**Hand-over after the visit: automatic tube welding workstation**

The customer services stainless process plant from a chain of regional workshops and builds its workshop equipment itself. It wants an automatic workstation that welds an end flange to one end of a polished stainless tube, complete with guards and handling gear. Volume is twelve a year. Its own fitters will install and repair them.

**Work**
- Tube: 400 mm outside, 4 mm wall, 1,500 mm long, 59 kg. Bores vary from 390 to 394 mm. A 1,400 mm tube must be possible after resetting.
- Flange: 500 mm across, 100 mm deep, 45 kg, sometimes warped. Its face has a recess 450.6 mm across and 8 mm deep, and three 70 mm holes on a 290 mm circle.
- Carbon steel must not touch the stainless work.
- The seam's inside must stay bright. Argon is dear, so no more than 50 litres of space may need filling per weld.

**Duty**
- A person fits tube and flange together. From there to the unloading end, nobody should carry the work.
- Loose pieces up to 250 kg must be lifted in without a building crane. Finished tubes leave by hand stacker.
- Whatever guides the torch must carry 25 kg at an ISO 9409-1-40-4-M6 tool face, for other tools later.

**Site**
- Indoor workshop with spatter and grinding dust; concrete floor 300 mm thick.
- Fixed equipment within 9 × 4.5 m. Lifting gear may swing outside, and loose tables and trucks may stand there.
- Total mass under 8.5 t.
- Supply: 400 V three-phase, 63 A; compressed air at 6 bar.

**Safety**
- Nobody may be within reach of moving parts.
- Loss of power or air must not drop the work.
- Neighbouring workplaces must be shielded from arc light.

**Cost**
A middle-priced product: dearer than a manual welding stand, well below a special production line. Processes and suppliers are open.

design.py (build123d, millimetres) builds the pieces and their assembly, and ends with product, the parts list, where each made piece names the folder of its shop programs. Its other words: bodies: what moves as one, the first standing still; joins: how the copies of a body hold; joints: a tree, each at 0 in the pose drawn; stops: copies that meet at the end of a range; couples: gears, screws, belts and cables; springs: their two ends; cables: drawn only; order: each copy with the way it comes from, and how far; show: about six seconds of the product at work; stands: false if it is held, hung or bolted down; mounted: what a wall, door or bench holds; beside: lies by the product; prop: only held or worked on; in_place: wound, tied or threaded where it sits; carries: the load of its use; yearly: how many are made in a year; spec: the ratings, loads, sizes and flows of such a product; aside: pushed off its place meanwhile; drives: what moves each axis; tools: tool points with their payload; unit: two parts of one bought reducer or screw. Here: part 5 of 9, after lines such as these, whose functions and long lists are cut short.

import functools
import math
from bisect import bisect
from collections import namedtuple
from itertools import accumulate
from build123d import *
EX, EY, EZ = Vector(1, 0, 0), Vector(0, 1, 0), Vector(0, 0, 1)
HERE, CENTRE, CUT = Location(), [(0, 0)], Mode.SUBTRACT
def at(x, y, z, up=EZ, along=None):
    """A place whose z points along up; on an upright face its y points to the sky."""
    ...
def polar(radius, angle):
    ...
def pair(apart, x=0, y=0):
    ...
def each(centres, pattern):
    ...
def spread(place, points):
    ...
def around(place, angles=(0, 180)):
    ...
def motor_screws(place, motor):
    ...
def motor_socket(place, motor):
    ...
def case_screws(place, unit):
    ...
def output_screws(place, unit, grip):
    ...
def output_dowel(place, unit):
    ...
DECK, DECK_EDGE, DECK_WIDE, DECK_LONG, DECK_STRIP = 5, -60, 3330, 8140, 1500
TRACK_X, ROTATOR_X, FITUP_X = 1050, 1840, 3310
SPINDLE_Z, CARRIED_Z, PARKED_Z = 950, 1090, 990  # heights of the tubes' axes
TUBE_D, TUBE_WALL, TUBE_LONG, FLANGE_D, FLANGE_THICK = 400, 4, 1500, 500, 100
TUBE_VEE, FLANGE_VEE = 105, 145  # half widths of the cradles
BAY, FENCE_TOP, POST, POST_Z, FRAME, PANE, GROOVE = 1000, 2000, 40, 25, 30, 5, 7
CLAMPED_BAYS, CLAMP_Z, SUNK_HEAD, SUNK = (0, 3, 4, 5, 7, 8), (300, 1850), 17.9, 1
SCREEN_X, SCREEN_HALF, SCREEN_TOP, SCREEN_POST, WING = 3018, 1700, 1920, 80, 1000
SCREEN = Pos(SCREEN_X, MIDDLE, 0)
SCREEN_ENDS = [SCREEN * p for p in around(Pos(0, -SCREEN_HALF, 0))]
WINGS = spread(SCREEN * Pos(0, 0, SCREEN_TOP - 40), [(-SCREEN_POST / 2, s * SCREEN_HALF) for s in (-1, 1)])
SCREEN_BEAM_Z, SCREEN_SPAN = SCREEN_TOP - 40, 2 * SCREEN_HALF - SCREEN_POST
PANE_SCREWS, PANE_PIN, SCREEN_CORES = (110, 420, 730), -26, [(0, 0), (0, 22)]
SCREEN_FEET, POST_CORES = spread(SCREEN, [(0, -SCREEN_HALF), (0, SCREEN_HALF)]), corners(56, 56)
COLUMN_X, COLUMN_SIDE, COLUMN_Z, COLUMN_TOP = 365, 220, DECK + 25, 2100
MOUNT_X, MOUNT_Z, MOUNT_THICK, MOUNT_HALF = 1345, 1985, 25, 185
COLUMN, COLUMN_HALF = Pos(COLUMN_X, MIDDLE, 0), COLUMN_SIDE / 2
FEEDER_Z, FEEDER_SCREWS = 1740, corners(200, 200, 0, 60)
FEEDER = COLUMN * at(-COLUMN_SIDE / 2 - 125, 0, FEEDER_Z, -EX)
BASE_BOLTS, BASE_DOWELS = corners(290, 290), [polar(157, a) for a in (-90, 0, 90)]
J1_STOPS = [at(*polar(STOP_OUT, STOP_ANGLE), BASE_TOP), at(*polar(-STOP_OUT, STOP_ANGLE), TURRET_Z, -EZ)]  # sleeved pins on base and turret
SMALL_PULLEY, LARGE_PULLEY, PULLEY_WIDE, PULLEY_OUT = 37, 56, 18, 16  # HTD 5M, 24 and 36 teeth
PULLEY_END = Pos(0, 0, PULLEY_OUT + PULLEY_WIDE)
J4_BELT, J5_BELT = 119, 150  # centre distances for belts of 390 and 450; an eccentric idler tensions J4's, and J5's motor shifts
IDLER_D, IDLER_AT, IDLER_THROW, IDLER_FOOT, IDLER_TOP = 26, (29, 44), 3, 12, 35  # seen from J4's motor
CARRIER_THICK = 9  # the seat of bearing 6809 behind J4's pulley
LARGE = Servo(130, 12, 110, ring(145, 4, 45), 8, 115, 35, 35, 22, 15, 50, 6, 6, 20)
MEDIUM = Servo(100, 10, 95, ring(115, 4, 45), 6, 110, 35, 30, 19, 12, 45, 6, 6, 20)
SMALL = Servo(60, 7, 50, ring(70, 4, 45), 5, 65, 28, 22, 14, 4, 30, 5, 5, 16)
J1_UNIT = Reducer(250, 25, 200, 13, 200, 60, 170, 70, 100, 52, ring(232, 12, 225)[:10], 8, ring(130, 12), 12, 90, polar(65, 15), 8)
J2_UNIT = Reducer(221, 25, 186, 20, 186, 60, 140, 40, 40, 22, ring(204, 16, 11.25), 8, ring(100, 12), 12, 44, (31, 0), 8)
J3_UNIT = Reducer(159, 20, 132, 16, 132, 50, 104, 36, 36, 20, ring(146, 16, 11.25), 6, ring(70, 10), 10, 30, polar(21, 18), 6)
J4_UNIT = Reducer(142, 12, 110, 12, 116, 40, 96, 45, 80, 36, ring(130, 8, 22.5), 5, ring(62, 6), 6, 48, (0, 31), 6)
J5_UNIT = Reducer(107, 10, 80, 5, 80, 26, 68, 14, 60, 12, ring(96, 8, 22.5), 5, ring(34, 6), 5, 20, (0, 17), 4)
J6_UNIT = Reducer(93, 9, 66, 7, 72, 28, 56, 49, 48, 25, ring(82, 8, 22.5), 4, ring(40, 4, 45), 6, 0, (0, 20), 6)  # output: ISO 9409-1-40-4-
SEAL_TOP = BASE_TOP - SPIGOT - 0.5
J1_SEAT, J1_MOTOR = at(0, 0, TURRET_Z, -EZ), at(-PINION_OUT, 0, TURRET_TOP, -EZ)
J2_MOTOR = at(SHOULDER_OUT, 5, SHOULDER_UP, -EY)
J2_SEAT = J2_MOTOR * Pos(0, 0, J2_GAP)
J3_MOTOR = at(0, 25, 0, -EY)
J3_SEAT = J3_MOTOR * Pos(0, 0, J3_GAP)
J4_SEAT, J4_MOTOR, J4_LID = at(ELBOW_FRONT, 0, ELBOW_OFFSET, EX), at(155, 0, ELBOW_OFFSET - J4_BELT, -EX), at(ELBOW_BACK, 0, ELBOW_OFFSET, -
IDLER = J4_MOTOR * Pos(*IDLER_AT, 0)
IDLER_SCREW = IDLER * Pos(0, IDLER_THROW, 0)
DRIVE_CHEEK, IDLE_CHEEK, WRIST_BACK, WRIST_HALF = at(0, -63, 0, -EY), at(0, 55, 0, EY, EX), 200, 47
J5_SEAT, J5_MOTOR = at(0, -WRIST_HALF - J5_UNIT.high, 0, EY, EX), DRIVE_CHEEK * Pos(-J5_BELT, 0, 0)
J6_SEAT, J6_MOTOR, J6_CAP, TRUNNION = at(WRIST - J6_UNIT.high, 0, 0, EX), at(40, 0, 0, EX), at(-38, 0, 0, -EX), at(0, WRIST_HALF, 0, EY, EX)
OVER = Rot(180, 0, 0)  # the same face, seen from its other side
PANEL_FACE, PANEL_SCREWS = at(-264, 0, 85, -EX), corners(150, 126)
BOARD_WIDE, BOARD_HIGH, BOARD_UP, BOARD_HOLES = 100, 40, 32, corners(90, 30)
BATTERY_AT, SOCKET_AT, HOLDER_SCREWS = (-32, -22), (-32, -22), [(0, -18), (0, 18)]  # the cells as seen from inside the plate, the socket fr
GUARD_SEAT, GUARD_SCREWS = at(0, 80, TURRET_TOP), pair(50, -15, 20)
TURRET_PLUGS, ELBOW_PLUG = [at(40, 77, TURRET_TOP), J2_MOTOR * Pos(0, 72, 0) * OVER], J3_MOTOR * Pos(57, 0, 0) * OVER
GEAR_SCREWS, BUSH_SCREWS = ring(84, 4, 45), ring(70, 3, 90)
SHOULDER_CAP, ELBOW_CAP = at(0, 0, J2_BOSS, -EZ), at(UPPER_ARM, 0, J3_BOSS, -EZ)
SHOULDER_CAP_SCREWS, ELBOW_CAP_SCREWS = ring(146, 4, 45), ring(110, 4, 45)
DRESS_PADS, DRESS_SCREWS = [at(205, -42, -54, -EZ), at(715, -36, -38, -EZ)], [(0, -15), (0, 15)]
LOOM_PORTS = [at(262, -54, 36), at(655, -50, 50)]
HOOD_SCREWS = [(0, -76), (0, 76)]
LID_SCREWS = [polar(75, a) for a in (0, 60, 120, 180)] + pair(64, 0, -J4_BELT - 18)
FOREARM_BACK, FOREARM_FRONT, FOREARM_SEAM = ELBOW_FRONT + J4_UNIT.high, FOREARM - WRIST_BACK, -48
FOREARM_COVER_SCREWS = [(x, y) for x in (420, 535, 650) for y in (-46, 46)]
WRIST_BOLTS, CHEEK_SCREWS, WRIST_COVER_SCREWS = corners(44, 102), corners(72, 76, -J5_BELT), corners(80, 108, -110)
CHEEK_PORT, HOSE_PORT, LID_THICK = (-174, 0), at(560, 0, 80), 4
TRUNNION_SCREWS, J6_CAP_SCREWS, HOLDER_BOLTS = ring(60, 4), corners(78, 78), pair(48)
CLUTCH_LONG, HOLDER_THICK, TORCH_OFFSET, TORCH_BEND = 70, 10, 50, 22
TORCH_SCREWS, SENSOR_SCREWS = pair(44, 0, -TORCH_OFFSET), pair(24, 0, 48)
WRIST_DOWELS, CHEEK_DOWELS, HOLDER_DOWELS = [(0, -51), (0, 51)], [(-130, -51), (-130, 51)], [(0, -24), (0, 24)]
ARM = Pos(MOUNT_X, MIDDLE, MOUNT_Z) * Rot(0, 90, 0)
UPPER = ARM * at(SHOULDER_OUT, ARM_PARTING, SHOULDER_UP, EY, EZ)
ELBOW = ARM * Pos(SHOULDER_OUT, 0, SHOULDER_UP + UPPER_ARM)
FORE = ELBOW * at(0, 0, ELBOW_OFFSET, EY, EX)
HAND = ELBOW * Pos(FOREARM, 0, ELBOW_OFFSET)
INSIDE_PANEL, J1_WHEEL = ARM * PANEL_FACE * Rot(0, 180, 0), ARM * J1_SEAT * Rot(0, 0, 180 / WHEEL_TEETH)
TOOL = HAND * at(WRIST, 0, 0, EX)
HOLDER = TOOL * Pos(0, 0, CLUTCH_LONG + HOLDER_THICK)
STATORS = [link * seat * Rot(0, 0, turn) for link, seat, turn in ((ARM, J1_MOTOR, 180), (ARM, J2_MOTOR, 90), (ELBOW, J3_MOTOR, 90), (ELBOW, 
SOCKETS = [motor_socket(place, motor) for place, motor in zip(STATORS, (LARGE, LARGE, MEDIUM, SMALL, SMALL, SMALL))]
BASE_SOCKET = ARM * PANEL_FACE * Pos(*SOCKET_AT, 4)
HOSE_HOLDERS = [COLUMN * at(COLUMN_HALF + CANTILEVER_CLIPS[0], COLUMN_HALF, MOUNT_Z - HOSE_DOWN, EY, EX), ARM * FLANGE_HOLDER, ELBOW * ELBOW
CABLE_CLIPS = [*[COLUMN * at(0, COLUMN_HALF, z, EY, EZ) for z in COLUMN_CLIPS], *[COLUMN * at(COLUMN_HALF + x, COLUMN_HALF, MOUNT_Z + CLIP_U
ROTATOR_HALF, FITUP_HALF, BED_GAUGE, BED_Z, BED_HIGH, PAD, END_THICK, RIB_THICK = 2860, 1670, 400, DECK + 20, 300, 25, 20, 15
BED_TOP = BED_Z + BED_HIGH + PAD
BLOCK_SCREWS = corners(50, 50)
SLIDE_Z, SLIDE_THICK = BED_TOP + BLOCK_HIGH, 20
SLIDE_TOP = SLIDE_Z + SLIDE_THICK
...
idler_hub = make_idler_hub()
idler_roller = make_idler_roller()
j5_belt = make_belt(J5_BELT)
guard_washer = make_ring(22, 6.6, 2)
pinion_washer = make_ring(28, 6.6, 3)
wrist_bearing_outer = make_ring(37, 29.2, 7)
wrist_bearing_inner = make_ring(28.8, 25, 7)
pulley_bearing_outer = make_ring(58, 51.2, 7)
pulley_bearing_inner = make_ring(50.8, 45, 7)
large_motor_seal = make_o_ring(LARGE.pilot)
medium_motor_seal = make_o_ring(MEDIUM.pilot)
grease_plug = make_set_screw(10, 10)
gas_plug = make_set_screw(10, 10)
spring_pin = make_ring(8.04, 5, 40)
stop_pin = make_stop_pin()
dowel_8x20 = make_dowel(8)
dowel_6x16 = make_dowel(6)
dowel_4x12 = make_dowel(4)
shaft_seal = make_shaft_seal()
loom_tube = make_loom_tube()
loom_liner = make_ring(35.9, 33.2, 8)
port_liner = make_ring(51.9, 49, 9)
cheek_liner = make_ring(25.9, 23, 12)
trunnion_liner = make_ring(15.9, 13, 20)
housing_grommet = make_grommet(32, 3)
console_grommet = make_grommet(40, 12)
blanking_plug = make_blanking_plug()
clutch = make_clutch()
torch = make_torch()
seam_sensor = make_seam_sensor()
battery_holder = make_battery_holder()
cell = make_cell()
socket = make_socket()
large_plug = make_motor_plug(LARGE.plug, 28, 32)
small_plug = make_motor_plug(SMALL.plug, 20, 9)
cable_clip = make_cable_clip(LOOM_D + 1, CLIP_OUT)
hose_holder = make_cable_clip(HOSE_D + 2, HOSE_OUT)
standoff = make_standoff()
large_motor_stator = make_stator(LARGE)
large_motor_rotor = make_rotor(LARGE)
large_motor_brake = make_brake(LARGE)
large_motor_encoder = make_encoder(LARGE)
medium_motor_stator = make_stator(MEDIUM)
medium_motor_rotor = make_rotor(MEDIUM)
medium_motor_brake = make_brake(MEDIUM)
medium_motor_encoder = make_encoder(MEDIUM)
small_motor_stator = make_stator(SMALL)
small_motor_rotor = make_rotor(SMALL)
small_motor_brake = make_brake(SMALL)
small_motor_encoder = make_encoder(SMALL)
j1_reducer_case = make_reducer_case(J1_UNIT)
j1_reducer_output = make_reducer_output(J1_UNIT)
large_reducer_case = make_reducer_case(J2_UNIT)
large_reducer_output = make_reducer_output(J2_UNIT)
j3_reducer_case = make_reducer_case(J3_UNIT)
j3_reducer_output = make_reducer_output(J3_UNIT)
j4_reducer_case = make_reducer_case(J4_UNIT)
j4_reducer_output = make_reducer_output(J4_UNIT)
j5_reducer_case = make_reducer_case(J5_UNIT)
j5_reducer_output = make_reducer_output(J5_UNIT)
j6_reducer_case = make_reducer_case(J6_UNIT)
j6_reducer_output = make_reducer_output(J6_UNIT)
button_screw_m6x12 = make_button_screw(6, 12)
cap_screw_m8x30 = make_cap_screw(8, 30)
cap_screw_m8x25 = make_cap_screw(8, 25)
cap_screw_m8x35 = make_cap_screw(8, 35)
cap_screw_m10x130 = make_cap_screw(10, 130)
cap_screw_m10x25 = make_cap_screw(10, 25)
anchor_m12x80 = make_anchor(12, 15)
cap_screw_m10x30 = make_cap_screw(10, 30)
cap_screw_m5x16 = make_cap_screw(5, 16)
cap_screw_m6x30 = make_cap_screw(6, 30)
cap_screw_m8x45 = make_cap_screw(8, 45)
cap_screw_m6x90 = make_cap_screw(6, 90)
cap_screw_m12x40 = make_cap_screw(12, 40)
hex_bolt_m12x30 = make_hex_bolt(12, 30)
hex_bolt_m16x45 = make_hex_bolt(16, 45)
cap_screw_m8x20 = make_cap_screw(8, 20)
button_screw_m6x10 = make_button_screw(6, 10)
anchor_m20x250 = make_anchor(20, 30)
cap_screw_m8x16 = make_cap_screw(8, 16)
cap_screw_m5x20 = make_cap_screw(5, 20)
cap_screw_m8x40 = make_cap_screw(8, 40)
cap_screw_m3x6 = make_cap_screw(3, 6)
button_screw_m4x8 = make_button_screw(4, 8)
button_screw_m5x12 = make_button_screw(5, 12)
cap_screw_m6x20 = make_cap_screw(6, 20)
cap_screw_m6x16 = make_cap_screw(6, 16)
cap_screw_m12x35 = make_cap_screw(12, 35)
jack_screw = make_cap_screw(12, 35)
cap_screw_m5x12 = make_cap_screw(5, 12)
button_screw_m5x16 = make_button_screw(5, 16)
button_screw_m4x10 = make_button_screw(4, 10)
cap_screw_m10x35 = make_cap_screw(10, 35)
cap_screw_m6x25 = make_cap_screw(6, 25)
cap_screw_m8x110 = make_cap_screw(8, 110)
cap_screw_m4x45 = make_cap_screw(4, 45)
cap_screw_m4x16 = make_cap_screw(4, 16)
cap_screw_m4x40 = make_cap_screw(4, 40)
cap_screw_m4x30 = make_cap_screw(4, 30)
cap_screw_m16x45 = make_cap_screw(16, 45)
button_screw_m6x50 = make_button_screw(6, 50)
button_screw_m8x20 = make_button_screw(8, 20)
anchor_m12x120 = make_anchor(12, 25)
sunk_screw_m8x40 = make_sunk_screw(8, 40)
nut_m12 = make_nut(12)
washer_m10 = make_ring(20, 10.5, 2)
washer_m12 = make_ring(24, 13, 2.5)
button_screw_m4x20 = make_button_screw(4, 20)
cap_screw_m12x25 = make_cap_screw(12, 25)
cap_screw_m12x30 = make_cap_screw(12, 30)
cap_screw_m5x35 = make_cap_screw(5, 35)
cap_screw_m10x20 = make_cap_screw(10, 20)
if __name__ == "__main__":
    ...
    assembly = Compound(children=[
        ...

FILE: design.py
        *[trolley * at(-NUT_LONG / 2, -BALL_SCREW_OUT, -NUT_UP, EX) * ball_nut for trolley in TROLLEYS],  # Ball nut
        *[p * cap_screw_m10x30 for trolley in TROLLEYS for p in spread(trolley * at(0, -BALL_SCREW_OUT, TROLLEY_THICK, EZ, EY), NUT_SCREWS)],  # Cap screw M10x30
        *[p * cap_screw_m8x25 for trolley in TROLLEYS for p in spread(trolley * Pos(0, 0, TROLLEY_THICK), each(TROLLEY_BLOCKS, BLOCK_SCREWS))],  # Cap screw M8x25
        SCREW_STARTS[0] * short_ball_screw,  # Short ball screw-1
        SCREW_STARTS[1] * long_ball_screw,  # Long ball screw-1
        *[drive * motor_bracket for drive in SCREW_DRIVES],  # Motor bracket
        *[p * cap_screw_m8x25 for drive in SCREW_DRIVES for p in spread(drive * Pos(0, 0, 12), SUPPORT_SCREWS)],  # Cap screw M8x25
        *[drive * Pos(0, 0, FIXED_LONG) * lock_nut for drive in SCREW_DRIVES],  # Lock nut
        *[drive * SCREW_MOTOR * coupling for drive in SCREW_DRIVES],  # Coupling
        *[drive * SCREW_MOTOR * small_motor_stator for drive in SCREW_DRIVES],  # Small motor stator
        *[drive * SCREW_MOTOR * small_motor_rotor for drive in SCREW_DRIVES],  # Small motor rotor
        *[drive * SCREW_MOTOR * small_motor_brake for drive in SCREW_DRIVES],  # Small motor brake
        *[drive * SCREW_MOTOR * small_motor_encoder for drive in SCREW_DRIVES],  # Small motor encoder
        *[p * cap_screw_m5x16 for drive in SCREW_DRIVES for p in spread(drive * Pos(0, 0, BRACKET_LONG + SMALL.flange), SMALL.holes)],  # Cap screw M5x16
        *[lift * Pos(0, 0, TRANSFER_HEAD) * cradle_plate for lift in LIFTS],  # Cradle plate
        *[p * cradle_rib for lift in LIFTS for p in spread(lift * at(0, CRADLE_THICK - CRADLE_HALF, TRANSFER_HEAD + CRADLE_PLATE + 17.5, EY), pair(2 * TUBE_VEE + 10))],  # Cradle rib
        *[lift * p * trolley_cradle for lift in LIFTS for p in TROLLEY_VEES],  # Trolley cradle
        *[p * cap_screw_m10x20 for lift in LIFTS for p in spread(lift * Pos(0, 0, TRANSFER_HEAD + CRADLE_PLATE), TRANSFER_HEAD_SCREWS)],  # Cap screw M10x20
        *[lift * p * Pos(0, CRADLE_UP, 0) * tube_liner for lift in LIFTS for p in TROLLEY_VEES],  # Tube liner
        *[p * tube_rest for p in TUBE_RESTS],  # Tube rest
        *[p * Pos(0, SPINDLE_Z - REST_Z, 0) * tube_liner for p in TUBE_RESTS],  # Tube liner
        at(FITUP_X, FITUP_Y, SPINDLE_Z, EY) * work_tube,  # Work tube-1
        *[end * at(0, ROTATOR_RIBS[0] + RIB_THICK, SCREW_Z, EY) * flange_bearing for end in ROTATOR_ENDS[::-1]],  # Flange bearing
        *[p * cap_screw_m10x25 for end in ROTATOR_ENDS[::-1] for p in spread(end * at(0, ROTATOR_RIBS[0] + RIB_THICK + 12, SCREW_Z, EY), BEARING_SCREWS)],  # Cap screw M10x25
        *[stock * Pos(0, 0, SLIDE_Z) * saddle for stock in STOCKS[::-1]],  # Saddle
        *[stock * SPINDLE * Pos(0, 0, -FRONT_THICK) * housing_front for stock in STOCKS[::-1]],  # Housing front
        *[stock * at(x - SIDE_THICK / 2, -HOUSING_DEEP, SLIDE_TOP, EX) * housing_side for stock in STOCKS[::-1] for x in (-SIDE_OUT, SIDE_OUT)],  # Housing side
        *[stock * Pos(0, -175, 0) * p * housing_gusset for stock in STOCKS[::-1] for y in (-104, 116) for p in around(at(SIDE_OUT + SIDE_THICK / 2, y, SLIDE_TOP, -EY))],  # Housing gusset
        *[stock * at(0, RAM_FACE + ROD_END, SLIDE_TOP, EY) * rod_lug for stock in STOCKS[::-1]],  # Rod lug
        *[p * rail_block for stock in STOCKS[::-1] for p in spread(stock * Pos(0, 0, BED_TOP), SADDLE_BLOCKS)],  # Rail block
        *[p * cap_screw_m8x35 for stock in STOCKS[::-1] for p in spread(stock * Pos(0, 0, SLIDE_TOP), each(SADDLE_BLOCKS, BLOCK_SCREWS))],  # Cap screw M8x35
        *[p * chain_end for p in CHAIN_ENDS],  # Chain end
        *[p * cap_screw_m6x30 for end in CHAIN_ENDS for p in spread(end * Pos(0, 0, SLIDE_THICK), TOW_SCREWS)],  # Cap screw M6x30
        HEAD * SPINDLE * large_reducer_case,  # Large reducer case-1
        HEAD * SPINDLE * large_reducer_output,  # Large reducer output-1
        TAIL * SPINDLE * bearing_housing,  # Bearing housing-1
        TAIL * SPINDLE * Pos(0, 0, 2) * bearing_cup,  # Bearing cup-1
        TAIL * SPINDLE * Pos(0, 0, 2) * bearing_cone,  # Bearing cone-1
        TAIL * SPINDLE * tail_spindle,  # Tail spindle-1
        TAIL * SPINDLE * Pos(0, 0, -90) * bearing_cup,  # Bearing cup-2
        TAIL * SPINDLE * Pos(0, 0, -90) * bearing_cone,  # Bearing cone-2
        TAIL * SPINDLE * Pos(0, 0, -106) * preload_cap,  # Preload cap-1
        *[p * cap_screw_m6x30 for p in spread(TAIL * SPINDLE * Pos(0, 0, -106) * OVER, PRELOAD_SCREWS)],  # Cap screw M6x30
        TAIL * SPINDLE * Pos(0, 0, -90) * OVER * purge_union,  # Purge union-1
        *[p * cap_screw_m8x45 for stock in STOCKS[::-1] for p in spread(stock * SPINDLE * Pos(0, 0, J2_UNIT.thick), J2_UNIT.holes)],  # Cap screw M8x45
        HEAD * SPINDLE_MOTOR * spindle_adapter,  # Spindle adapter-1
        *[p * cap_screw_m8x30 for p in spread(HEAD * SPINDLE * Pos(0, 0, -FRONT_THICK - 12) * OVER, ADAPTER_SCREWS)],  # Cap screw M8x30
        HEAD * SPINDLE_MOTOR * Pos(0, 0, 0.8) * large_motor_seal,  # Large motor seal-1
        SPINDLE_STATOR * large_motor_stator,  # Large motor stator-1
        HEAD * SPINDLE_MOTOR * large_motor_rotor,  # Large motor rotor-1
        HEAD * SPINDLE_MOTOR * large_motor_brake,  # Large motor brake-1
        HEAD * SPINDLE_MOTOR * large_motor_encoder,  # Large motor encoder-1
        HEAD * SPINDLE_MOTOR * large_input_gear,  # Large input gear-1
        HEAD * SPINDLE_MOTOR * Pos(0, 0, LARGE.reach + 78) * cap_screw_m6x90,  # Cap screw M6x90-1
        *[p * cap_screw_m8x25 for p in motor_screws(HEAD * SPINDLE_MOTOR, LARGE)],  # Cap screw M8x25
        *[stock * SPINDLE * Pos(0, -BRUSH_DOWN, 0) * earth_brush for stock in STOCKS[::-1]],  # Earth brush
        *[p * cap_screw_m8x25 for stock in STOCKS[::-1] for p in spread(stock * SPINDLE * Pos(0, -BRUSH_DOWN, 12), BRUSH_SCREWS)],  # Cap screw M8x25
        *[stock * SPINDLE * Pos(0, 0, J2_UNIT.high) * faceplate for stock in STOCKS[::-1]],  # Faceplate
        *[output_dowel(stock * SPINDLE, J2_UNIT) * dowel_8x20 for stock in STOCKS[::-1]],  # Dowel 8x20
        *[p * dowel_8x20 for stock in STOCKS[::-1] for p in spread(stock * SPINDLE * Pos(0, 0, FACEPLATE_Z), ARBOR_DOWELS)],  # Dowel 8x20
        *[p * cap_screw_m12x40 for stock in STOCKS[::-1] for p in spread(stock * SPINDLE * Pos(0, 0, FACEPLATE_Z), J2_UNIT.out_holes)],  # Cap screw M12x40
        HEAD * SPINDLE * Pos(0, 0, FACEPLATE_Z) * gas_plug,  # Gas plug-1
        *[stock * SPINDLE * Pos(0, 0, FACEPLATE_Z) * arbor_flange for stock in STOCKS[::-1]],  # Arbor flange
        *[stock * SPINDLE * Pos(0, 0, FACEPLATE_Z + 15) * arbor_neck for stock in STOCKS[::-1]],  # Arbor neck
        *[stock * SPINDLE * Pos(0, 0, NECK_END) * arbor_disc for stock in STOCKS[::-1]],  # Arbor disc
        *[stock * SPINDLE * Pos(0, 0, NECK_END + 15) * arbor_barrel for stock in STOCKS[::-1]],  # Arbor barrel
        TAIL * NOSE * Pos(0, 0, -20) * arbor_nose,  # Arbor nose-1
        HEAD * NOSE * Pos(0, 0, -20) * head_nose,  # Head nose-1
        TAIL * NOSE * Pos(0, 0, -BAFFLE_BACK) * purge_baffle,  # Purge baffle-1
        TAIL * SPINDLE * Pos(*GAS_VENT, NECK_END) * OVER * gas_plug,  # Gas plug-2
        *[p * hex_bolt_m12x30 for stock in STOCKS[::-1] for p in spread(stock * SPINDLE * Pos(0, 0, FACEPLATE_Z + 15), ARBOR_BOLTS)],  # Hex bolt M12x30
        *[HEAD * NOSE * p * centring_jaw for p in around(at(0, 10, 0, -EY), JAW_ANGLES)],  # Centring jaw
        *[p * cap_screw_m10x30 for p in spread(HEAD * NOSE * Pos(0, 0, JAW_TOP + SPIDER_THICK), [polar(r, a) for r, _ in JAW_SCREWS for a in JAW_ANGLES])],  # Cap screw M10x30
        HEAD * NOSE * Pos(0, 0, JAW_TOP) * jaw_spider,  # Jaw spider-1
        HEAD * NOSE * jaw_shaft,  # Jaw shaft-1
        HEAD * NOSE * jaw_bush,  # Jaw bush-1
        HEAD * NOSE * Pos(0, 0, GUIDE_FLANGE) * jaw_spring,  # Jaw spring-1
        HEAD * NOSE * Pos(0, 0, -GUIDE_BACK - JAW_FLOAT - 4) * jaw_washer,  # Jaw washer-1
        HEAD * NOSE * Pos(0, 0, JAW_TOP + SPIDER_THICK) * cap_screw_m12x30,  # Cap screw M12x30-1
        HEAD * NOSE * Pos(0, 0, -GUIDE_BACK - JAW_FLOAT - 4) * OVER * cap_screw_m12x25,  # Cap screw M12x25-1
        *[p * cap_screw_m6x20 for p in spread(HEAD * NOSE * Pos(0, 0, GUIDE_FLANGE), GUIDE_BOLTS)],  # Cap screw M6x20
        *[p * jack_screw for p in spread(TAIL * NOSE * Pos(0, 0, -35) * OVER, JACK_SCREWS)],  # Jack screw
        *[p * nut_m12 for p in spread(TAIL * NOSE * Pos(0, 0, -20) * OVER, JACK_SCREWS)],  # Nut M12
        *[carrier * Pos(0, CARRIER_BACK, SLIDE_Z) * carrier_plate for carrier in CARRIERS[::-1]],  # Carrier plate
        *[carrier * RAM * ram_plate for carrier in CARRIERS[::-1]],  # Ram plate
        *[carrier * at(x, RAM_FACE, SLIDE_TOP, -EX) * ram_gusset for carrier in CARRIERS[::-1] for x in (-115, 130)],  # Ram gusset
        *[carrier * RAM * p * carrier_grip for carrier in CARRIERS[::-1] for p in GRIPS],  # Carrier grip
        *[p * rail_block for carrier in CARRIERS[::-1] for p in spread(carrier * Pos(0, CARRIER_BACK, BED_TOP), CARRIER_BLOCKS)],  # Rail block
        *[p * cap_screw_m8x35 for carrier in CARRIERS[::-1] for p in spread(carrier * Pos(0, CARRIER_BACK, SLIDE_TOP), each(CARRIER_BLOCKS, BLOCK_SCREWS))],  # Cap screw M8x35
        *[carrier * at(0, CARRIER_BACK, SCREW_Z, EY) * lead_nut for carrier in CARRIERS[::-1]],  # Lead nut
        *[end * at(0, 0, SCREW_Z, EY) * setting_screw for end in ROTATOR_ENDS[::-1]],  # Setting screw
        *[end * at(0, -END_THICK, SCREW_Z, -EY) * thrust_bearing for end in ROTATOR_ENDS[::-1]],  # Thrust bearing
        *[p * cap_screw_m10x25 for end in ROTATOR_ENDS[::-1] for p in spread(end * at(0, -END_THICK - 12, SCREW_Z, -EY), BEARING_SCREWS)],  # Cap screw M10x25
        *[end * at(0, -END_THICK - BEARING_LONG, SCREW_Z, -EY) * lock_nut for end in ROTATOR_ENDS[::-1]],  # Lock nut
        *[carrier * Pos(0, CARRIER_BACK + NUT_LONG / 2, SCREW_Z + NUT_UP) * nut_post for carrier in CARRIERS[::-1]],  # Nut post
        *[p * cap_screw_m10x130 for carrier in CARRIERS[::-1] for p in spread(carrier * Pos(0, CARRIER_BACK + NUT_LONG / 2, SLIDE_TOP), NUT_SCREWS)],  # Cap screw M10x130
        *[carrier * RAM * ram_barrel for carrier in CARRIERS[::-1]],  # Ram barrel
        *[stock * RAM * ram_rod for stock in STOCKS[::-1]],  # Ram rod
        *[p * cap_screw_m12x40 for carrier in CARRIERS[::-1] for p in spread(carrier * RAM * Pos(0, 0, 20), RAM_SCREWS)],  # Cap screw M12x40
        *[stock * RAM * Pos(0, 0, ROD_END + 20) * hex_bolt_m16x45 for stock in STOCKS[::-1]],  # Hex bolt M16x45
        *[stock * at(0, -HOUSING_DEEP, SLIDE_TOP, -EY) * housing_back for stock in STOCKS[::-1]],  # Housing back
        *[p * button_screw_m6x12 for stock in STOCKS[::-1] for p in spread(stock * at(0, -HOUSING_DEEP - 3, SLIDE_TOP, -EY), BACK_HOLES)],  # Button screw M6x12
        *[p * housing_grommet for stock in STOCKS[::-1] for p in spread(stock * at(0, -HOUSING_DEEP, SLIDE_TOP, -EY), BACK_PORTS)],  # Housing grommet
        *[stock * Pos(0, -HOUSING_DEEP, SLIDE_TOP + HOUSING_HIGH) * housing_lid for stock in STOCKS[::-1]],  # Housing lid
        *[p * eye_bolt for stock in STOCKS[::-1] for p in spread(stock * Pos(0, -HOUSING_DEEP, SLIDE_TOP + HOUSING_HIGH + 5), LID_HOLES)],  # Eye bolt
        TAIL * NOSE * Pos(0, 0, FLANGE_THICK) * work_tube,  # Work tube-2
        TAIL * NOSE * end_flange,  # End flange-1
        TAIL * NOSE * Pos(0, 0, FLANGE_THICK + DAM_IN) * purge_dam,  # Purge dam-1
        *[p * long_stringer for p in spread(TRACK * at(0, NEAR_FROM, RUNG_Z, EY), pair(LADDER_GAUGE))],  # Long stringer
        *[TRACK * at(-RUNG_HALF, y, RUNG_Z, EX) * ladder_rung for y in [NEAR_LEGS[0], NEAR_LEGS[-1], *PARKING]],  # Ladder rung
        *[TRACK * at(-RUNG_HALF, y, RUNG_Z, EX) * guide_rung for y in NEAR_LEGS[1:-1]],  # Guide rung
        *[TRACK * Pos(0, y, DECK + 10) * leg * ladder_leg for y in NEAR_LEGS for leg in LEG_PAIR],  # Ladder leg
        *[TRACK * at(-RUNG_HALF, y, LADDER_LOW, EX) * ladder_rung for y in NEAR_LEGS],  # Ladder rung
        *[p * ladder_brace for y in NEAR_LEGS[:-1] for p in spread(TRACK * at(0, y + LADDER / 2, LADDER_LOW, EY), pair(LADDER_GAUGE))],  # Ladder brace
        *[TRACK * Pos(0, y, DECK) * leg * ladder_foot for y in NEAR_LEGS for leg in LEG_PAIR],  # Ladder foot
        *[TRACK * Pos(0, y, 0) * p * shaft_hanger for y in SHAFT_Y for p in around(at(-RUNG_HALF, 0, SHAFT_Z, EX))],  # Shaft hanger
        TRACK * Pos(0, GEARMOTOR.position.Y, LADDER_LOW + LADDER / 2) * motor_shelf,  # Motor shelf-1
        *[p * stop_plate for p in spread(TRACK_STOPS[0], pair(LADDER_GAUGE))],  # Stop plate
        *[p * short_stringer for p in spread(TRACK * at(0, FAR_FROM, RUNG_Z, EY), pair(LADDER_GAUGE))],  # Short stringer
        *[TRACK * at(-RUNG_HALF, y, RUNG_Z, EX) * ladder_rung for y in FAR_LEGS],  # Ladder rung
        *[TRACK * Pos(0, y, DECK + 10) * leg * ladder_leg for y in FAR_LEGS for leg in LEG_PAIR],  # Ladder leg
        *[TRACK * at(-RUNG_HALF, y, LADDER_LOW, EX) * ladder_rung for y in FAR_LEGS],  # Ladder rung
        *[TRACK * Pos(0, y, DECK) * leg * ladder_foot for y in FAR_LEGS for leg in LEG_PAIR],  # Ladder foot
        *[p * stop_plate for p in spread(TRACK_STOPS[1], pair(LADDER_GAUGE))],  # Stop plate
        *[p * anchor_m12x80 for p in TRACK_BOLTS],  # Anchor M12x80
        *[p * buffer for stop in TRACK_STOPS for p in spread(stop * Pos(0, 20, 12), pair(LADDER_GAUGE))],  # Buffer
        *[p * Pos(0, 0, -10) * switch_bracket for p in TRACK_SWITCHES],  # Switch bracket
        *[p * track_switch for p in TRACK_SWITCHES],  # Track switch
        GEARMOTOR * gearmotor,  # Gearmotor-1
        GEARMOTOR * at(0, 0, GEARMOTOR_UP, EX) * gearmotor_shaft,  # Gearmotor shaft-1
        DRIVE_AXLE * sprocket,  # Sprocket-1
        *[p * cap_screw_m8x20 for p in spread(GEARMOTOR * Pos(0, 0, 10), GEARMOTOR_SCREWS)],  # Cap screw M8x20
        *[TRACK * Pos(0, y, LADDER_TOP) * chain_guide for y in NEAR_LEGS[1:-1]],  # Chain guide
        *[p * button_screw_m6x10 for y in NEAR_LEGS[1:-1] for p in spread(TRACK * Pos(0, y, LADDER_TOP + 4), GUIDE_SCREWS)],  # Button screw M6x10
        *[axle * Pos(0, 0, 10.5 - RUNG_HALF) * chain_shaft for axle in AXLES],  # Chain shaft
        *[axle * sprocket for axle in AXLES],  # Sprocket
        AXLES[1] * Pos(0, 0, FIRST_CHAIN_X) * sprocket,  # Sprocket-4
        *[axle * side * Pos(0, 0, 10 - RUNG_HALF) * axle_bearing for axle in AXLES for side in (HERE, OVER)],  # Axle bearing
        *[p * cap_screw_m10x20 for axle in AXLES for side in (HERE, OVER) for p in spread(axle * side * Pos(0, 0, 22 - RUNG_HALF), AXLE_SCREWS)],  # Cap screw M10x20
        at(*(DRIVE_AXLE.position + FIRST_RUN), EX, FIRST_RUN.cross(EX)) * drive_chain,  # Drive chain-1
        AXLES[1] * Rot(0, 0, -90) * carriage_chain,  # Carriage chain-1
        CARRIAGE * carriage_plate,  # Carriage plate-1
        *[p * carriage_cradle for p in CARRIAGE_VEES],  # Carriage cradle
        *[p * Pos(0, CARRIAGE_UP, 0) * tube_liner for p in CARRIAGE_VEES],  # Tube liner
        *[CARRIAGE * p * skate for p in SKATE_PLACES],  # Skate
        CARRIAGE * Pos(0, DOG_Y, -DOG_HIGH) * chain_anchor,  # Chain anchor-1
        *[p * cap_screw_m8x30 for p in spread(CARRIAGE * Pos(0, 0, 15), CARRIAGE_BOLTS)],  # Cap screw M8x30
        *[TRACK * at(x, 0, LADDER_TOP, EX) * parking_tie for x in (-PARKING_HALF - 10, PARKING_HALF)],  # Parking tie
        *[p * stop_plate for p in PARKING_STOPS[::-1]],  # Stop plate
        *[p * Pos(0, 20, 12) * buffer for p in PARKING_STOPS[::-1]],  # Buffer
        *[TRACK * at(0, y - CRADLE_THICK / 2, LADDER_TOP, EY) * parking_cradle for y in PARKING],  # Parking cradle
        *[TRACK * at(0, y - CRADLE_THICK / 2, PARKED_Z, EY) * tube_liner for y in PARKING],  # Tube liner
        *[tube * end_flange for tube in WAITING],  # End flange
        *[tube * Pos(0, 0, FLANGE_THICK) * work_tube for tube in WAITING],  # Work tube
        COLUMN * Pos(0, 0, DECK) * column_foot,  # Column foot-1
        COLUMN * Pos(0, 0, COLUMN_Z) * column_tube,  # Column tube-1
        *[COLUMN * p * column_gusset for p in around(at(COLUMN_HALF, 6, COLUMN_Z, -EY), (0, 90, 180, 270))],  # Column gusset
        COLUMN * Pos(0, 0, COLUMN_TOP) * column_cap,  # Column cap-1
        COLUMN * at(COLUMN_HALF, 0, MOUNT_Z, EX) * cantilever,  # Cantilever-1
        *[COLUMN * at(COLUMN_HALF, y, MOUNT_Z - COLUMN_HALF, EY, EX) * knee_gusset for y in (-94, 82)],  # Knee gusset
        ARM * Pos(0, 0, -MOUNT_THICK) * mounting_flange,  # Mounting flange-1
        *[ARM * at(-COLUMN_HALF, y, -MOUNT_THICK, EY, -EZ) * long_rib for y in (-76, 64)],  # Long rib
        *[ARM * p * short_rib for p in around(at(-COLUMN_HALF, -6, -MOUNT_THICK, EY, -EZ), (90, 180, 270))],  # Short rib
        *[COLUMN * at(-COLUMN_HALF, y, FEEDER_Z, EY) * feeder_cheek for y in (-90, 80)],  # Feeder cheek
        FEEDER * feeder_plate,  # Feeder plate-1
        *[p * anchor_m20x250 for p in COLUMN_BOLTS],  # Anchor M20x250
        FEEDER * Pos(0, 0, 10) * wire_feeder,  # Wire feeder-1
        *[p * cap_screw_m8x16 for p in spread(FEEDER * Pos(0, 0, 16), FEEDER_SCREWS)],  # Cap screw M8x16
        ARM * turret,  # Turret-1
        ARM * J1_SEAT * Pos(0, 0, -57) * cable_sleeve,  # Cable sleeve-1
        *[ARM * plug * grease_plug for plug in TURRET_PLUGS],  # Grease plug
        ARM * J1_SEAT * j1_reducer_case,  # J1 reducer case-1
        ARM * J1_SEAT * j1_reducer_output,  # J1 reducer output-1
        output_dowel(ARM * J1_SEAT, J1_UNIT) * dowel_8x20,  # Dowel 8x20-7
        J1_WHEEL * centre_shaft,  # Centre shaft-1
        J1_WHEEL * Pos(0, 0, -34) * centre_gear,  # Centre gear-1
        *[p * cap_screw_m5x20 for p in spread(J1_WHEEL * Pos(0, 0, -34) * OVER, GEAR_SCREWS)],  # Cap screw M5x20
        *[p * cap_screw_m8x40 for p in case_screws(ARM * J1_SEAT, J1_UNIT)],  # Cap screw M8x40
        ARM * arm_base,  # Arm base-1
        ARM * Pos(0, 0, SEAL_TOP - 8) * shaft_seal,  # Shaft seal-1
        *[ARM * p * stop_pin for p in J1_STOPS],  # Stop pin
        *[p * cap_screw_m12x40 for p in output_screws(ARM * J1_SEAT, J1_UNIT, 18)],  # Cap screw M12x40
        ARM * PANEL_FACE * connector_plate,  # Connector plate-1
        *[p * standoff for p in spread(INSIDE_PANEL * Pos(0, BOARD_UP, 0), BOARD_HOLES)],  # Standoff
        INSIDE_PANEL * Pos(0, BOARD_UP, 10) * battery_board,  # Battery board-1

        *[p * cap_screw_m3x6 for p in spread(INSIDE_PANEL * Pos(0, BOARD_UP, 11.6), BOARD_HOLES)],  # Cap screw M3x6
        INSIDE_PANEL * Pos(*BATTERY_AT, 0) * battery_holder,  # Battery holder-1
        BASE_SOCKET * socket,  # Socket-1
        *[p * button_screw_m4x8 for seat in (INSIDE_PANEL * Pos(*BATTERY_AT, 0), BASE_SOCKET) for p in spread(seat * Pos(0, 0, 4), HOLDER_SCREWS)],  # Button screw M4x8
        *[p * cell for p in spread(INSIDE_PANEL * at(*BATTERY_AT, 19.6, EY), pair(26.6))],  # Cell
        *[p * button_screw_m5x12 for p in spread(ARM * PANEL_FACE * Pos(0, 0, 4), PANEL_SCREWS)],  # Button screw M5x12
        *[ARM * seat * Pos(0, 0, 0.8) * large_motor_seal for seat in (J1_MOTOR, J2_MOTOR)],  # Large motor seal
        STATORS[0] * large_motor_stator,  # Large motor stator-2
        ARM * J1_MOTOR * large_motor_rotor,  # Large motor rotor-2
        ARM * J1_MOTOR * large_motor_brake,  # Large motor brake-2
        ARM * J1_MOTOR * large_motor_encoder,  # Large motor encoder-2
        ARM * J1_MOTOR * pinion,  # Pinion-1
        ARM * J1_MOTOR * Pos(0, 0, 51) * pinion_washer,  # Pinion washer-1
        ARM * J1_MOTOR * Pos(0, 0, 54) * cap_screw_m6x20,  # Cap screw M6x20-5
        *[p * cap_screw_m8x25 for p in motor_screws(ARM * J1_MOTOR, LARGE)],  # Cap screw M8x25
        ARM * J2_SEAT * large_reducer_case,  # Large reducer case-2
        ARM * J2_SEAT * large_reducer_output,  # Large reducer output-2
        output_dowel(ARM * J2_SEAT, J2_UNIT) * dowel_8x20,  # Dowel 8x20-8
        *[p * cap_screw_m8x40 for p in case_screws(ARM * J2_SEAT, J2_UNIT)],  # Cap screw M8x40
        STATORS[1] * large_motor_stator,  # Large motor stator-3
        ARM * J2_MOTOR * large_motor_rotor,  # Large motor rotor-3
        ARM * J2_MOTOR * large_motor_brake,  # Large motor brake-3
        ARM * J2_MOTOR * large_motor_encoder,  # Large motor encoder-3
        ARM * J2_MOTOR * large_input_gear,  # Large input gear-2
        ARM * J2_MOTOR * Pos(0, 0, LARGE.reach + 78) * cap_screw_m6x90,  # Cap screw M6x90-2
        *[p * cap_screw_m8x25 for p in motor_screws(ARM * J2_MOTOR, LARGE)],  # Cap screw M8x25
        ARM * GUARD_SEAT * cable_guard,  # Cable guard-1
        *[p * guard_washer for p in spread(ARM * GUARD_SEAT * Pos(0, 0, 5), GUARD_SCREWS)],  # Guard washer
        *[p * cap_screw_m6x16 for p in spread(ARM * GUARD_SEAT * Pos(0, 0, 7), GUARD_SCREWS)],  # Cap screw M6x16
        UPPER * upper_arm,  # Upper arm-1
        *[UPPER * port * Pos(0, 0, -14) * port_liner for port in LOOM_PORTS],  # Port liner
        *[p * cap_screw_m12x35 for p in output_screws(ARM * J2_SEAT, J2_UNIT, 18.5)],  # Cap screw M12x35
        *[p * washer_m12 for p in output_screws(ARM * J2_SEAT, J2_UNIT, 16)],  # Washer M12
        ELBOW * elbow_housing,  # Elbow housing-1
        ELBOW * ELBOW_PLUG * grease_plug,  # Grease plug-3
        ELBOW * J3_SEAT * j3_reducer_case,  # J3 reducer case-1
        ELBOW * J3_SEAT * j3_reducer_output,  # J3 reducer output-1
        output_dowel(ELBOW * J3_SEAT, J3_UNIT) * dowel_6x16,  # Dowel 6x16-1
        *[p * cap_screw_m6x30 for p in case_screws(ELBOW * J3_SEAT, J3_UNIT)],  # Cap screw M6x30
        ELBOW * J3_MOTOR * Pos(0, 0, 0.8) * medium_motor_seal,  # Medium motor seal-1
        STATORS[2] * medium_motor_stator,  # Medium motor stator-1
        ELBOW * J3_MOTOR * medium_motor_rotor,  # Medium motor rotor-1
        ELBOW * J3_MOTOR * medium_motor_brake,  # Medium motor brake-1
        ELBOW * J3_MOTOR * medium_motor_encoder,  # Medium motor encoder-1
        ELBOW * J3_MOTOR * medium_input_gear,  # Medium input gear-1
        ELBOW * J3_MOTOR * Pos(0, 0, MEDIUM.reach + 78) * cap_screw_m6x90,  # Cap screw M6x90-3
        *[p * cap_screw_m6x20 for p in motor_screws(ELBOW * J3_MOTOR, MEDIUM)],  # Cap screw M6x20
        ELBOW * J3_MOTOR * OVER * motor_hood,  # Motor hood-1
        *[p * button_screw_m5x12 for p in spread(ELBOW * J3_MOTOR * OVER * Pos(0, 0, 4), HOOD_SCREWS)],  # Button screw M5x12
        ELBOW * J4_SEAT * j4_reducer_case,  # J4 reducer case-1
        ELBOW * J4_SEAT * j4_reducer_output,  # J4 reducer output-1
        output_dowel(ELBOW * J4_SEAT, J4_UNIT) * dowel_6x16,  # Dowel 6x16-2
        ELBOW * J4_SEAT * j4_wave_generator,  # J4 wave generator-1
        *[p * cap_screw_m5x20 for p in case_screws(ELBOW * J4_SEAT, J4_UNIT)],  # Cap screw M5x20
        STATORS[3] * small_motor_stator,  # Small motor stator-3
        ELBOW * J4_MOTOR * small_motor_rotor,  # Small motor rotor-3
        ELBOW * J4_MOTOR * small_motor_brake,  # Small motor brake-3
        ELBOW * J4_MOTOR * small_motor_encoder,  # Small motor encoder-3
        *[p * cap_screw_m5x12 for p in motor_screws(ELBOW * J4_MOTOR, SMALL)],  # Cap screw M5x12
        ELBOW * J4_MOTOR * small_pulley,  # Small pulley-1
        ELBOW * J4_MOTOR * PULLEY_END * button_screw_m5x16,  # Button screw M5x16-1
        ELBOW * J4_MOTOR * Pos(0, J4_BELT, 0) * hollow_pulley,  # Hollow pulley-1
        ELBOW * J4_MOTOR * Pos(0, J4_BELT, PULLEY_OUT + 1.5) * j4_belt,  # J4 belt-1
        ELBOW * IDLER * idler_hub,  # Idler hub-1
        ELBOW * IDLER * idler_roller,  # Idler roller-1
        ELBOW * IDLER_SCREW * Pos(0, 0, IDLER_TOP) * cap_screw_m5x35,  # Cap screw M5x35-1
        ELBOW * J4_LID * Rot(0, 180, 0) * bearing_carrier,  # Bearing carrier-1
        ELBOW * J4_LID * Pos(0, 0, -CARRIER_THICK) * pulley_bearing_outer,  # Pulley bearing outer-1
        ELBOW * J4_LID * Pos(0, 0, -CARRIER_THICK) * pulley_bearing_inner,  # Pulley bearing inner-1
        ELBOW * J4_LID * belt_lid,  # Belt lid-1
        *[p * button_screw_m4x10 for p in spread(ELBOW * J4_LID * Pos(0, 0, LID_THICK), LID_SCREWS)],  # Button screw M4x10
        ELBOW * J4_SEAT * Pos(0, 0, 26) * loom_liner,  # Loom liner-1
        ELBOW * J4_LID * Pos(0, 0, LID_THICK) * loom_tube,  # Loom tube-1
        ELBOW * J4_LID * Pos(0, 0, LID_THICK) * hose_bush,  # Hose bush-1
        *[p * button_screw_m4x20 for p in spread(ELBOW * J4_LID * Pos(0, 0, LID_THICK + 8), BUSH_SCREWS)],  # Button screw M4x20
        *[p * cap_screw_m10x35 for p in output_screws(ELBOW * J3_SEAT, J3_UNIT, 18)],  # Cap screw M10x35
        *[p * washer_m10 for p in output_screws(ELBOW * J3_SEAT, J3_UNIT, 16)],  # Washer M10
        UPPER * SHOULDER_CAP * shoulder_cap,  # Shoulder cap-1
        *[p * button_screw_m4x8 for p in spread(UPPER * SHOULDER_CAP * Pos(0, 0, 3), SHOULDER_CAP_SCREWS)],  # Button screw M4x8
        UPPER * ELBOW_CAP * elbow_cap,  # Elbow cap-1
        *[p * button_screw_m4x8 for p in spread(UPPER * ELBOW_CAP * Pos(0, 0, 3), ELBOW_CAP_SCREWS)],  # Button screw M4x8
        UPPER * SHOULDER_CAP * blanking_plug,  # Blanking plug-1
        UPPER * ELBOW_CAP * blanking_plug,  # Blanking plug-2
        *[UPPER * pad * dress_plate for pad in DRESS_PADS],  # Dress plate
        *[p * button_screw_m5x12 for pad in DRESS_PADS for p in spread(UPPER * pad * Pos(0, 0, 3), DRESS_SCREWS)],  # Button screw M5x12
        FORE * forearm,  # Forearm-1
        *[p * cap_screw_m6x25 for p in output_screws(ELBOW * J4_SEAT, J4_UNIT, 14)],  # Cap screw M6x25
        FORE * HOSE_PORT * Pos(0, 0, -14) * loom_liner,  # Loom liner-2
        HAND * wrist_frame,  # Wrist frame-1
        *[p * dowel_6x16 for p in spread(HAND * at(-WRIST_BACK, 0, 0, EX), WRIST_DOWELS)],  # Dowel 6x16
        *[p * dowel_6x16 for p in spread(HAND * IDLE_CHEEK, CHEEK_DOWELS)],  # Dowel 6x16
        *[p * cap_screw_m8x110 for p in spread(HAND * at(100 - WRIST_BACK, 0, 0, EX), WRIST_BOLTS)],  # Cap screw M8x110
        HAND * J5_SEAT * j5_reducer_case,  # J5 reducer case-1
        HAND * J5_SEAT * j5_reducer_output,  # J5 reducer output-1
        output_dowel(HAND * J5_SEAT, J5_UNIT) * dowel_4x12,  # Dowel 4x12-1
        HAND * DRIVE_CHEEK * j5_wave_generator,  # J5 wave generator-1
        *[p * cap_screw_m5x20 for p in spread(HAND * J5_SEAT * OVER, J5_UNIT.holes)],  # Cap screw M5x20
        STATORS[4] * small_motor_stator,  # Small motor stator-4
        HAND * J5_MOTOR * small_motor_rotor,  # Small motor rotor-4
        HAND * J5_MOTOR * small_motor_brake,  # Small motor brake-4
        HAND * J5_MOTOR * small_motor_encoder,  # Small motor encoder-4
        HAND * J5_MOTOR * motor_plate,  # Motor plate-1
        *[p * cap_screw_m5x12 for p in motor_screws(HAND * J5_MOTOR, SMALL)],  # Cap screw M5x12
        *[p * cap_screw_m6x16 for p in spread(HAND * DRIVE_CHEEK * Pos(0, 0, 5), CHEEK_SCREWS)],  # Cap screw M6x16
        HAND * J5_MOTOR * small_pulley,  # Small pulley-2
        HAND * J5_MOTOR * PULLEY_END * button_screw_m5x16,  # Button screw M5x16-2
        HAND * DRIVE_CHEEK * large_pulley,  # Large pulley-1
        HAND * DRIVE_CHEEK * PULLEY_END * button_screw_m5x16,  # Button screw M5x16-3
        HAND * DRIVE_CHEEK * Pos(0, 0, PULLEY_OUT + 1.5) * Rot(0, 0, -90) * j5_belt,  # J5 belt-1
        HAND * DRIVE_CHEEK * belt_cover,  # Belt cover-1
        *[p * cap_screw_m4x45 for p in spread(HAND * DRIVE_CHEEK * Pos(0, 0, 38), WRIST_COVER_SCREWS)],  # Cap screw M4x45
        HAND * at(0, 0, 0, EX) * wrist_housing,  # Wrist housing-1
        HAND * J6_CAP * wrist_cap,  # Wrist cap-1
        *[p * button_screw_m4x10 for p in spread(HAND * J6_CAP * Pos(0, 0, 4), J6_CAP_SCREWS)],  # Button screw M4x10
        *[p * cap_screw_m5x16 for p in output_screws(HAND * J5_SEAT, J5_UNIT, 9)],  # Cap screw M5x16
        HAND * TRUNNION * trunnion,  # Trunnion-1
        *[p * button_screw_m4x10 for p in spread(HAND * TRUNNION * Pos(0, 0, 4), TRUNNION_SCREWS)],  # Button screw M4x10
        HAND * IDLE_CHEEK * wrist_bearing_inner,  # Wrist bearing inner-1
        HAND * IDLE_CHEEK * wrist_bearing_outer,  # Wrist bearing outer-1
        HAND * IDLE_CHEEK * idle_cheek,  # Idle cheek-1
        *[p * cap_screw_m6x20 for p in spread(HAND * IDLE_CHEEK * Pos(0, 0, 12), CHEEK_SCREWS)],  # Cap screw M6x20
        HAND * TRUNNION * Pos(0, 0, -5) * trunnion_liner,  # Trunnion liner-1
        HAND * IDLE_CHEEK * Pos(*CHEEK_PORT, 0) * cheek_liner,  # Cheek liner-1
        HAND * IDLE_CHEEK * Pos(0, 0, 12) * cable_cover,  # Cable cover-1
        *[p * cap_screw_m4x16 for p in spread(HAND * IDLE_CHEEK * Pos(0, 0, 21), WRIST_COVER_SCREWS)],  # Cap screw M4x16
        STATORS[5] * small_motor_stator,  # Small motor stator-5
        HAND * J6_MOTOR * small_motor_rotor,  # Small motor rotor-5
        HAND * J6_MOTOR * small_motor_brake,  # Small motor brake-5
        HAND * J6_MOTOR * small_motor_encoder,  # Small motor encoder-5
        HAND * J6_MOTOR * wrist_adapter,  # Wrist adapter-1
        *[p * cap_screw_m5x12 for p in motor_screws(HAND * J6_MOTOR, SMALL)],  # Cap screw M5x12
        HAND * J6_MOTOR * j6_wave_generator,  # J6 wave generator-1
        HAND * J6_MOTOR * PULLEY_END * button_screw_m5x16,  # Button screw M5x16-4
        HAND * J6_SEAT * j6_reducer_case,  # J6 reducer case-1
        HAND * J6_SEAT * j6_reducer_output,  # J6 reducer output-1
        output_dowel(HAND * J6_SEAT, J6_UNIT) * dowel_6x16,  # Dowel 6x16-7
        *[p * cap_screw_m4x40 for p in case_screws(HAND * J6_SEAT, J6_UNIT)],  # Cap screw M4x40
        FORE * forearm_cover,  # Forearm cover-1
        *[p * cap_screw_m4x30 for p in spread(FORE * at(0, 0, FOREARM_SEAM - 22, -EZ), FOREARM_COVER_SCREWS)],  # Cap screw M4x30
        TOOL * clutch,  # Clutch-1
        *[p * dowel_4x12 for p in spread(TOOL * Pos(0, 0, CLUTCH_LONG), HOLDER_DOWELS)],  # Dowel 4x12
        *[p * cap_screw_m6x20 for p in spread(TOOL * Pos(0, 0, 10), J6_UNIT.out_holes)],  # Cap screw M6x20
        HOLDER * Pos(0, 0, -HOLDER_THICK) * torch_holder,  # Torch holder-1
        HOLDER * seam_sensor,  # Seam sensor-1
        *[p * cap_screw_m5x20 for p in spread(HOLDER * Pos(0, 0, -HOLDER_THICK) * Rot(0, 180, 0), SENSOR_SCREWS)],  # Cap screw M5x20
        HOLDER * torch,  # Torch-1
        *[p * cap_screw_m5x16 for p in spread(HOLDER * Pos(0, 0, 8), TORCH_SCREWS)],  # Cap screw M5x16
        *[p * cap_screw_m6x20 for p in spread(HOLDER, HOLDER_BOLTS)],  # Cap screw M6x20
        *[p * spring_pin for p in spread(ARM * Pos(0, 0, -18), BASE_DOWELS[::2])],  # Spring pin
        *[p * large_plug for p in [*SOCKETS[:3], motor_socket(SPINDLE_STATOR, LARGE)]],  # Large plug
        *[p * small_plug for p in [*SOCKETS[3:], *[motor_socket(drive * SCREW_MOTOR, SMALL) for drive in SCREW_DRIVES]]],  # Small plug
        *[p * cable_clip for p in CABLE_CLIPS],  # Cable clip
        *[p * hose_holder for p in HOSE_HOLDERS],  # Hose holder
        *[p * cap_screw_m16x45 for p in spread(ARM * Pos(0, 0, 20), BASE_BOLTS)],  # Cap screw M16x45
        CABINETS["source"][0] * welding_source,  # Welding source-1
        CABINETS["controller"][0] * control_cabinet,  # Control cabinet-1
        CABINETS["cooler"][0] * cooler_cabinet,  # Cooler cabinet-1
        DUMP_VALVE * dump_valve,  # Dump valve-1
        *[p * cap_screw_m6x16 for p in spread(DUMP_VALVE * Pos(0, 0, 6), VALVE_SCREWS)],  # Cap screw M6x16
        RACK * rack_floor,  # Rack floor-1
        *[p * rack_leg for p in spread(RACK * Pos(0, 0, 10), RACK_LEGS)],  # Rack leg
        RACK * Pos(0, 0, RACK_HIGH - 5) * rack_top,  # Rack top-1
        *[p * anchor_m12x80 for p in RACK_BOLTS],  # Anchor M12x80
        *[p * gas_bottle for p in spread(RACK * Pos(0, 0, 10), BOTTLES)],  # Gas bottle
        *[p * bottle_bar for p in spread(RACK * Pos(0, 0, RACK_HIGH), BOTTLE_BARS)],  # Bottle bar
        *[p * thumb_screw for p in spread(RACK * Pos(0, 0, RACK_HIGH + 5), each(BOTTLE_BARS, BAR_SCREWS))],  # Thumb screw
        *[end * Pos(0, 0, POST_Z) * screen_post for end in SCREEN_ENDS],  # Screen post
        SCREEN_FEET[0] * Pos(0, 0, DECK) * screen_foot,  # Screen foot-1
        SCREEN_FEET[1] * Pos(0, 0, DECK) * far_screen_foot,  # Far screen foot-1
        *[p * sunk_screw_m8x40 for end in SCREEN_ENDS for p in spread(end * at(0, 0, DECK + SUNK, -EZ), POST_CORES)],  # Sunk screw M8x40
        *[wing * at(0, 0, 0, -EX) * screen_wing for wing in WINGS],  # Screen wing
        *[wing * at(0, -PANE / 2, PANE_PIN, EY) * wing_pane for wing in WINGS],  # Wing pane
        *[wing * at(-x, -20, PANE_PIN, -EY) * pane_clip for wing in WINGS for x in PANE_SCREWS],  # Pane clip
        *[wing * at(-x, 20, PANE_PIN, EY) * button_screw_m6x50 for wing in WINGS for x in PANE_SCREWS],  # Button screw M6x50
        *[p * button_screw_m8x20 for wing in WINGS for p in spread(wing * at(4, 0, 0, EX), SCREEN_CORES)],  # Button screw M8x20
        *[p * anchor_m12x120 for p in SCREEN_BOLTS],  # Anchor M12x120
        SCREEN * at(0, -SCREEN_SPAN / 2, SCREEN_BEAM_Z, EY) * screen_beam,  # Screen beam-1
        *[end * at(-PANE / 2, SCREEN_POST / 2, SCREEN_BEAM_Z + PANE_PIN, EX) * side_pane for end in SCREEN_ENDS],  # Side pane
        *[end * at(20, SCREEN_POST / 2 + y, SCREEN_BEAM_Z + PANE_PIN, EX) * pane_clip for end in SCREEN_ENDS for y in PANE_SCREWS],  # Pane clip
        *[end * at(-20, SCREEN_POST / 2 + y, SCREEN_BEAM_Z + PANE_PIN, -EX) * button_screw_m6x50 for end in SCREEN_ENDS for y in PANE_SCREWS],  # Button screw M6x50
        *[p * button_screw_m8x20 for end in SCREEN_ENDS for p in spread(end * at(0, SCREEN_POST / 2 - 4, SCREEN_BEAM_Z, -EY), SCREEN_CORES)],  # Button screw M8x20
        *[end * Pos(0, 0, SCREEN_TOP) * screen_cap for end in SCREEN_ENDS],  # Screen cap
        CRANE * Pos(0, 0, DECK) * crane_foot,  # Crane foot-1
        CRANE * Pos(0, 0, DECK + 25) * crane_post,  # Crane post-1
        *[CRANE * p * crane_gusset for p in around(at(CRANE_D / 2, 6, DECK + 25, -EY), (0, 90, 180, 270))],  # Crane gusset
        CRANE * Pos(0, 0, BRACKET_Z[0]) * stop_bracket,  # Stop bracket-1
        *[BOOM * stop * Pos(0, BRACKET_Z[0] + 20, -20) * slew_stop for stop in SLEW_STOPS],  # Slew stop
        CRANE * Pos(0, 0, BRACKET_Z[1]) * pivot_bracket,  # Pivot bracket-1
        CRANE * Pos(0, 0, CRANE_TOP) * crane_cap,  # Crane cap-1
        *[p * anchor_m20x250 for p in CRANE_BOLTS],  # Anchor M20x250
        *[p * earth_stud for p in STUDS.values()],  # Earth stud
        BOOM * Pos(0, 0, MAST_Z + 20) * boom_mast,  # Boom mast-1
        *[p * mast_end for p in [BOOM * at(0, 0, MAST_Z + 20, -EZ), BOOM * Pos(0, 0, MAST_TOP - 20)]],  # Mast end
        BOOM * at(4, 0, BOOM_TOP - BOOM_HIGH / 2, -EX) * boom_web,  # Boom web-1
        *[BOOM * at(0, -BOOM_ROOT, BOOM_TOP - z, -EY) * boom_flange for z in (BOOM_FLANGE / 2, BOOM_HIGH - BOOM_FLANGE / 2)],  # Boom flange
        BOOM * at(6, -BOOM_ROOT, MAST_Z, -EX) * boom_knee,  # Boom knee-1
        *[p * knee_rib for p in spread(BOOM * at(0, -160, (BOOM_TOP - BOOM_HIGH + MAST_Z + 60) / 2, -EY), pair(62))],  # Knee rib
        KNEE_EDGE * Pos(0, -4, STRAP_FROM) * knee_strap,  # Knee strap-1
        *[p * boom_stop for p in BOOM_STOPS[:2]],  # Boom stop
        *[p * boom_stop for p in BOOM_STOPS[2:]],  # Boom stop
        *[BOOM * at(-70, -y, BOOM_TOP + 20, EX) * festoon_arm for y in FESTOON_ARMS],  # Festoon arm
        BOOM * at(FESTOON_OUT, -190, BOOM_TOP - 20, -EY) * festoon_rail,  # Festoon rail-1
        *[p * pivot_bush for p in [BOOM * at(0, 0, MAST_Z, -EZ), BOOM * Pos(0, 0, MAST_TOP)]],  # Pivot bush
        *[stop * Pos(*BOOM_BUFFER, 0) * OVER * buffer for stop in BOOM_STOPS],  # Buffer
        *[p * pivot_pin for p in PIVOTS],  # Pivot pin
        *[p * cap_screw_m10x25 for pivot in PIVOTS for p in spread(pivot * Pos(0, 0, 10), PIN_SCREWS)],  # Cap screw M10x25
        *[BOOM * stop * Pos(0, BRACKET_Z[0] + 20 + SLEW_BUFFER_UP, 0) * slew_buffer for stop in SLEW_STOPS],  # Slew buffer
        HOIST * hoist_trolley,  # Hoist trolley-1
        HOIST * hoist,  # Hoist-1
        HOIST * Pos(0, 0, HOOK_DOWN) * hoist_hook,  # Hoist hook-1
        HOIST * trolley_cheek,  # Trolley cheek-1
        CONSOLE * Pos(0, 0, CONSOLE_Z) * console_foot,  # Console foot-1
        CONSOLE * Pos(0, 0, CONSOLE_Z - 25) * console_weight,  # Console weight-1
        CONSOLE * Pos(0, 0, CONSOLE_Z + 12) * console_post,  # Console post-1
        DESK * console_plate,  # Console plate-1
        CONSOLE * at(0, 0, CONSOLE_Z + 12, -EZ) * console_grommet,  # Console grommet-1
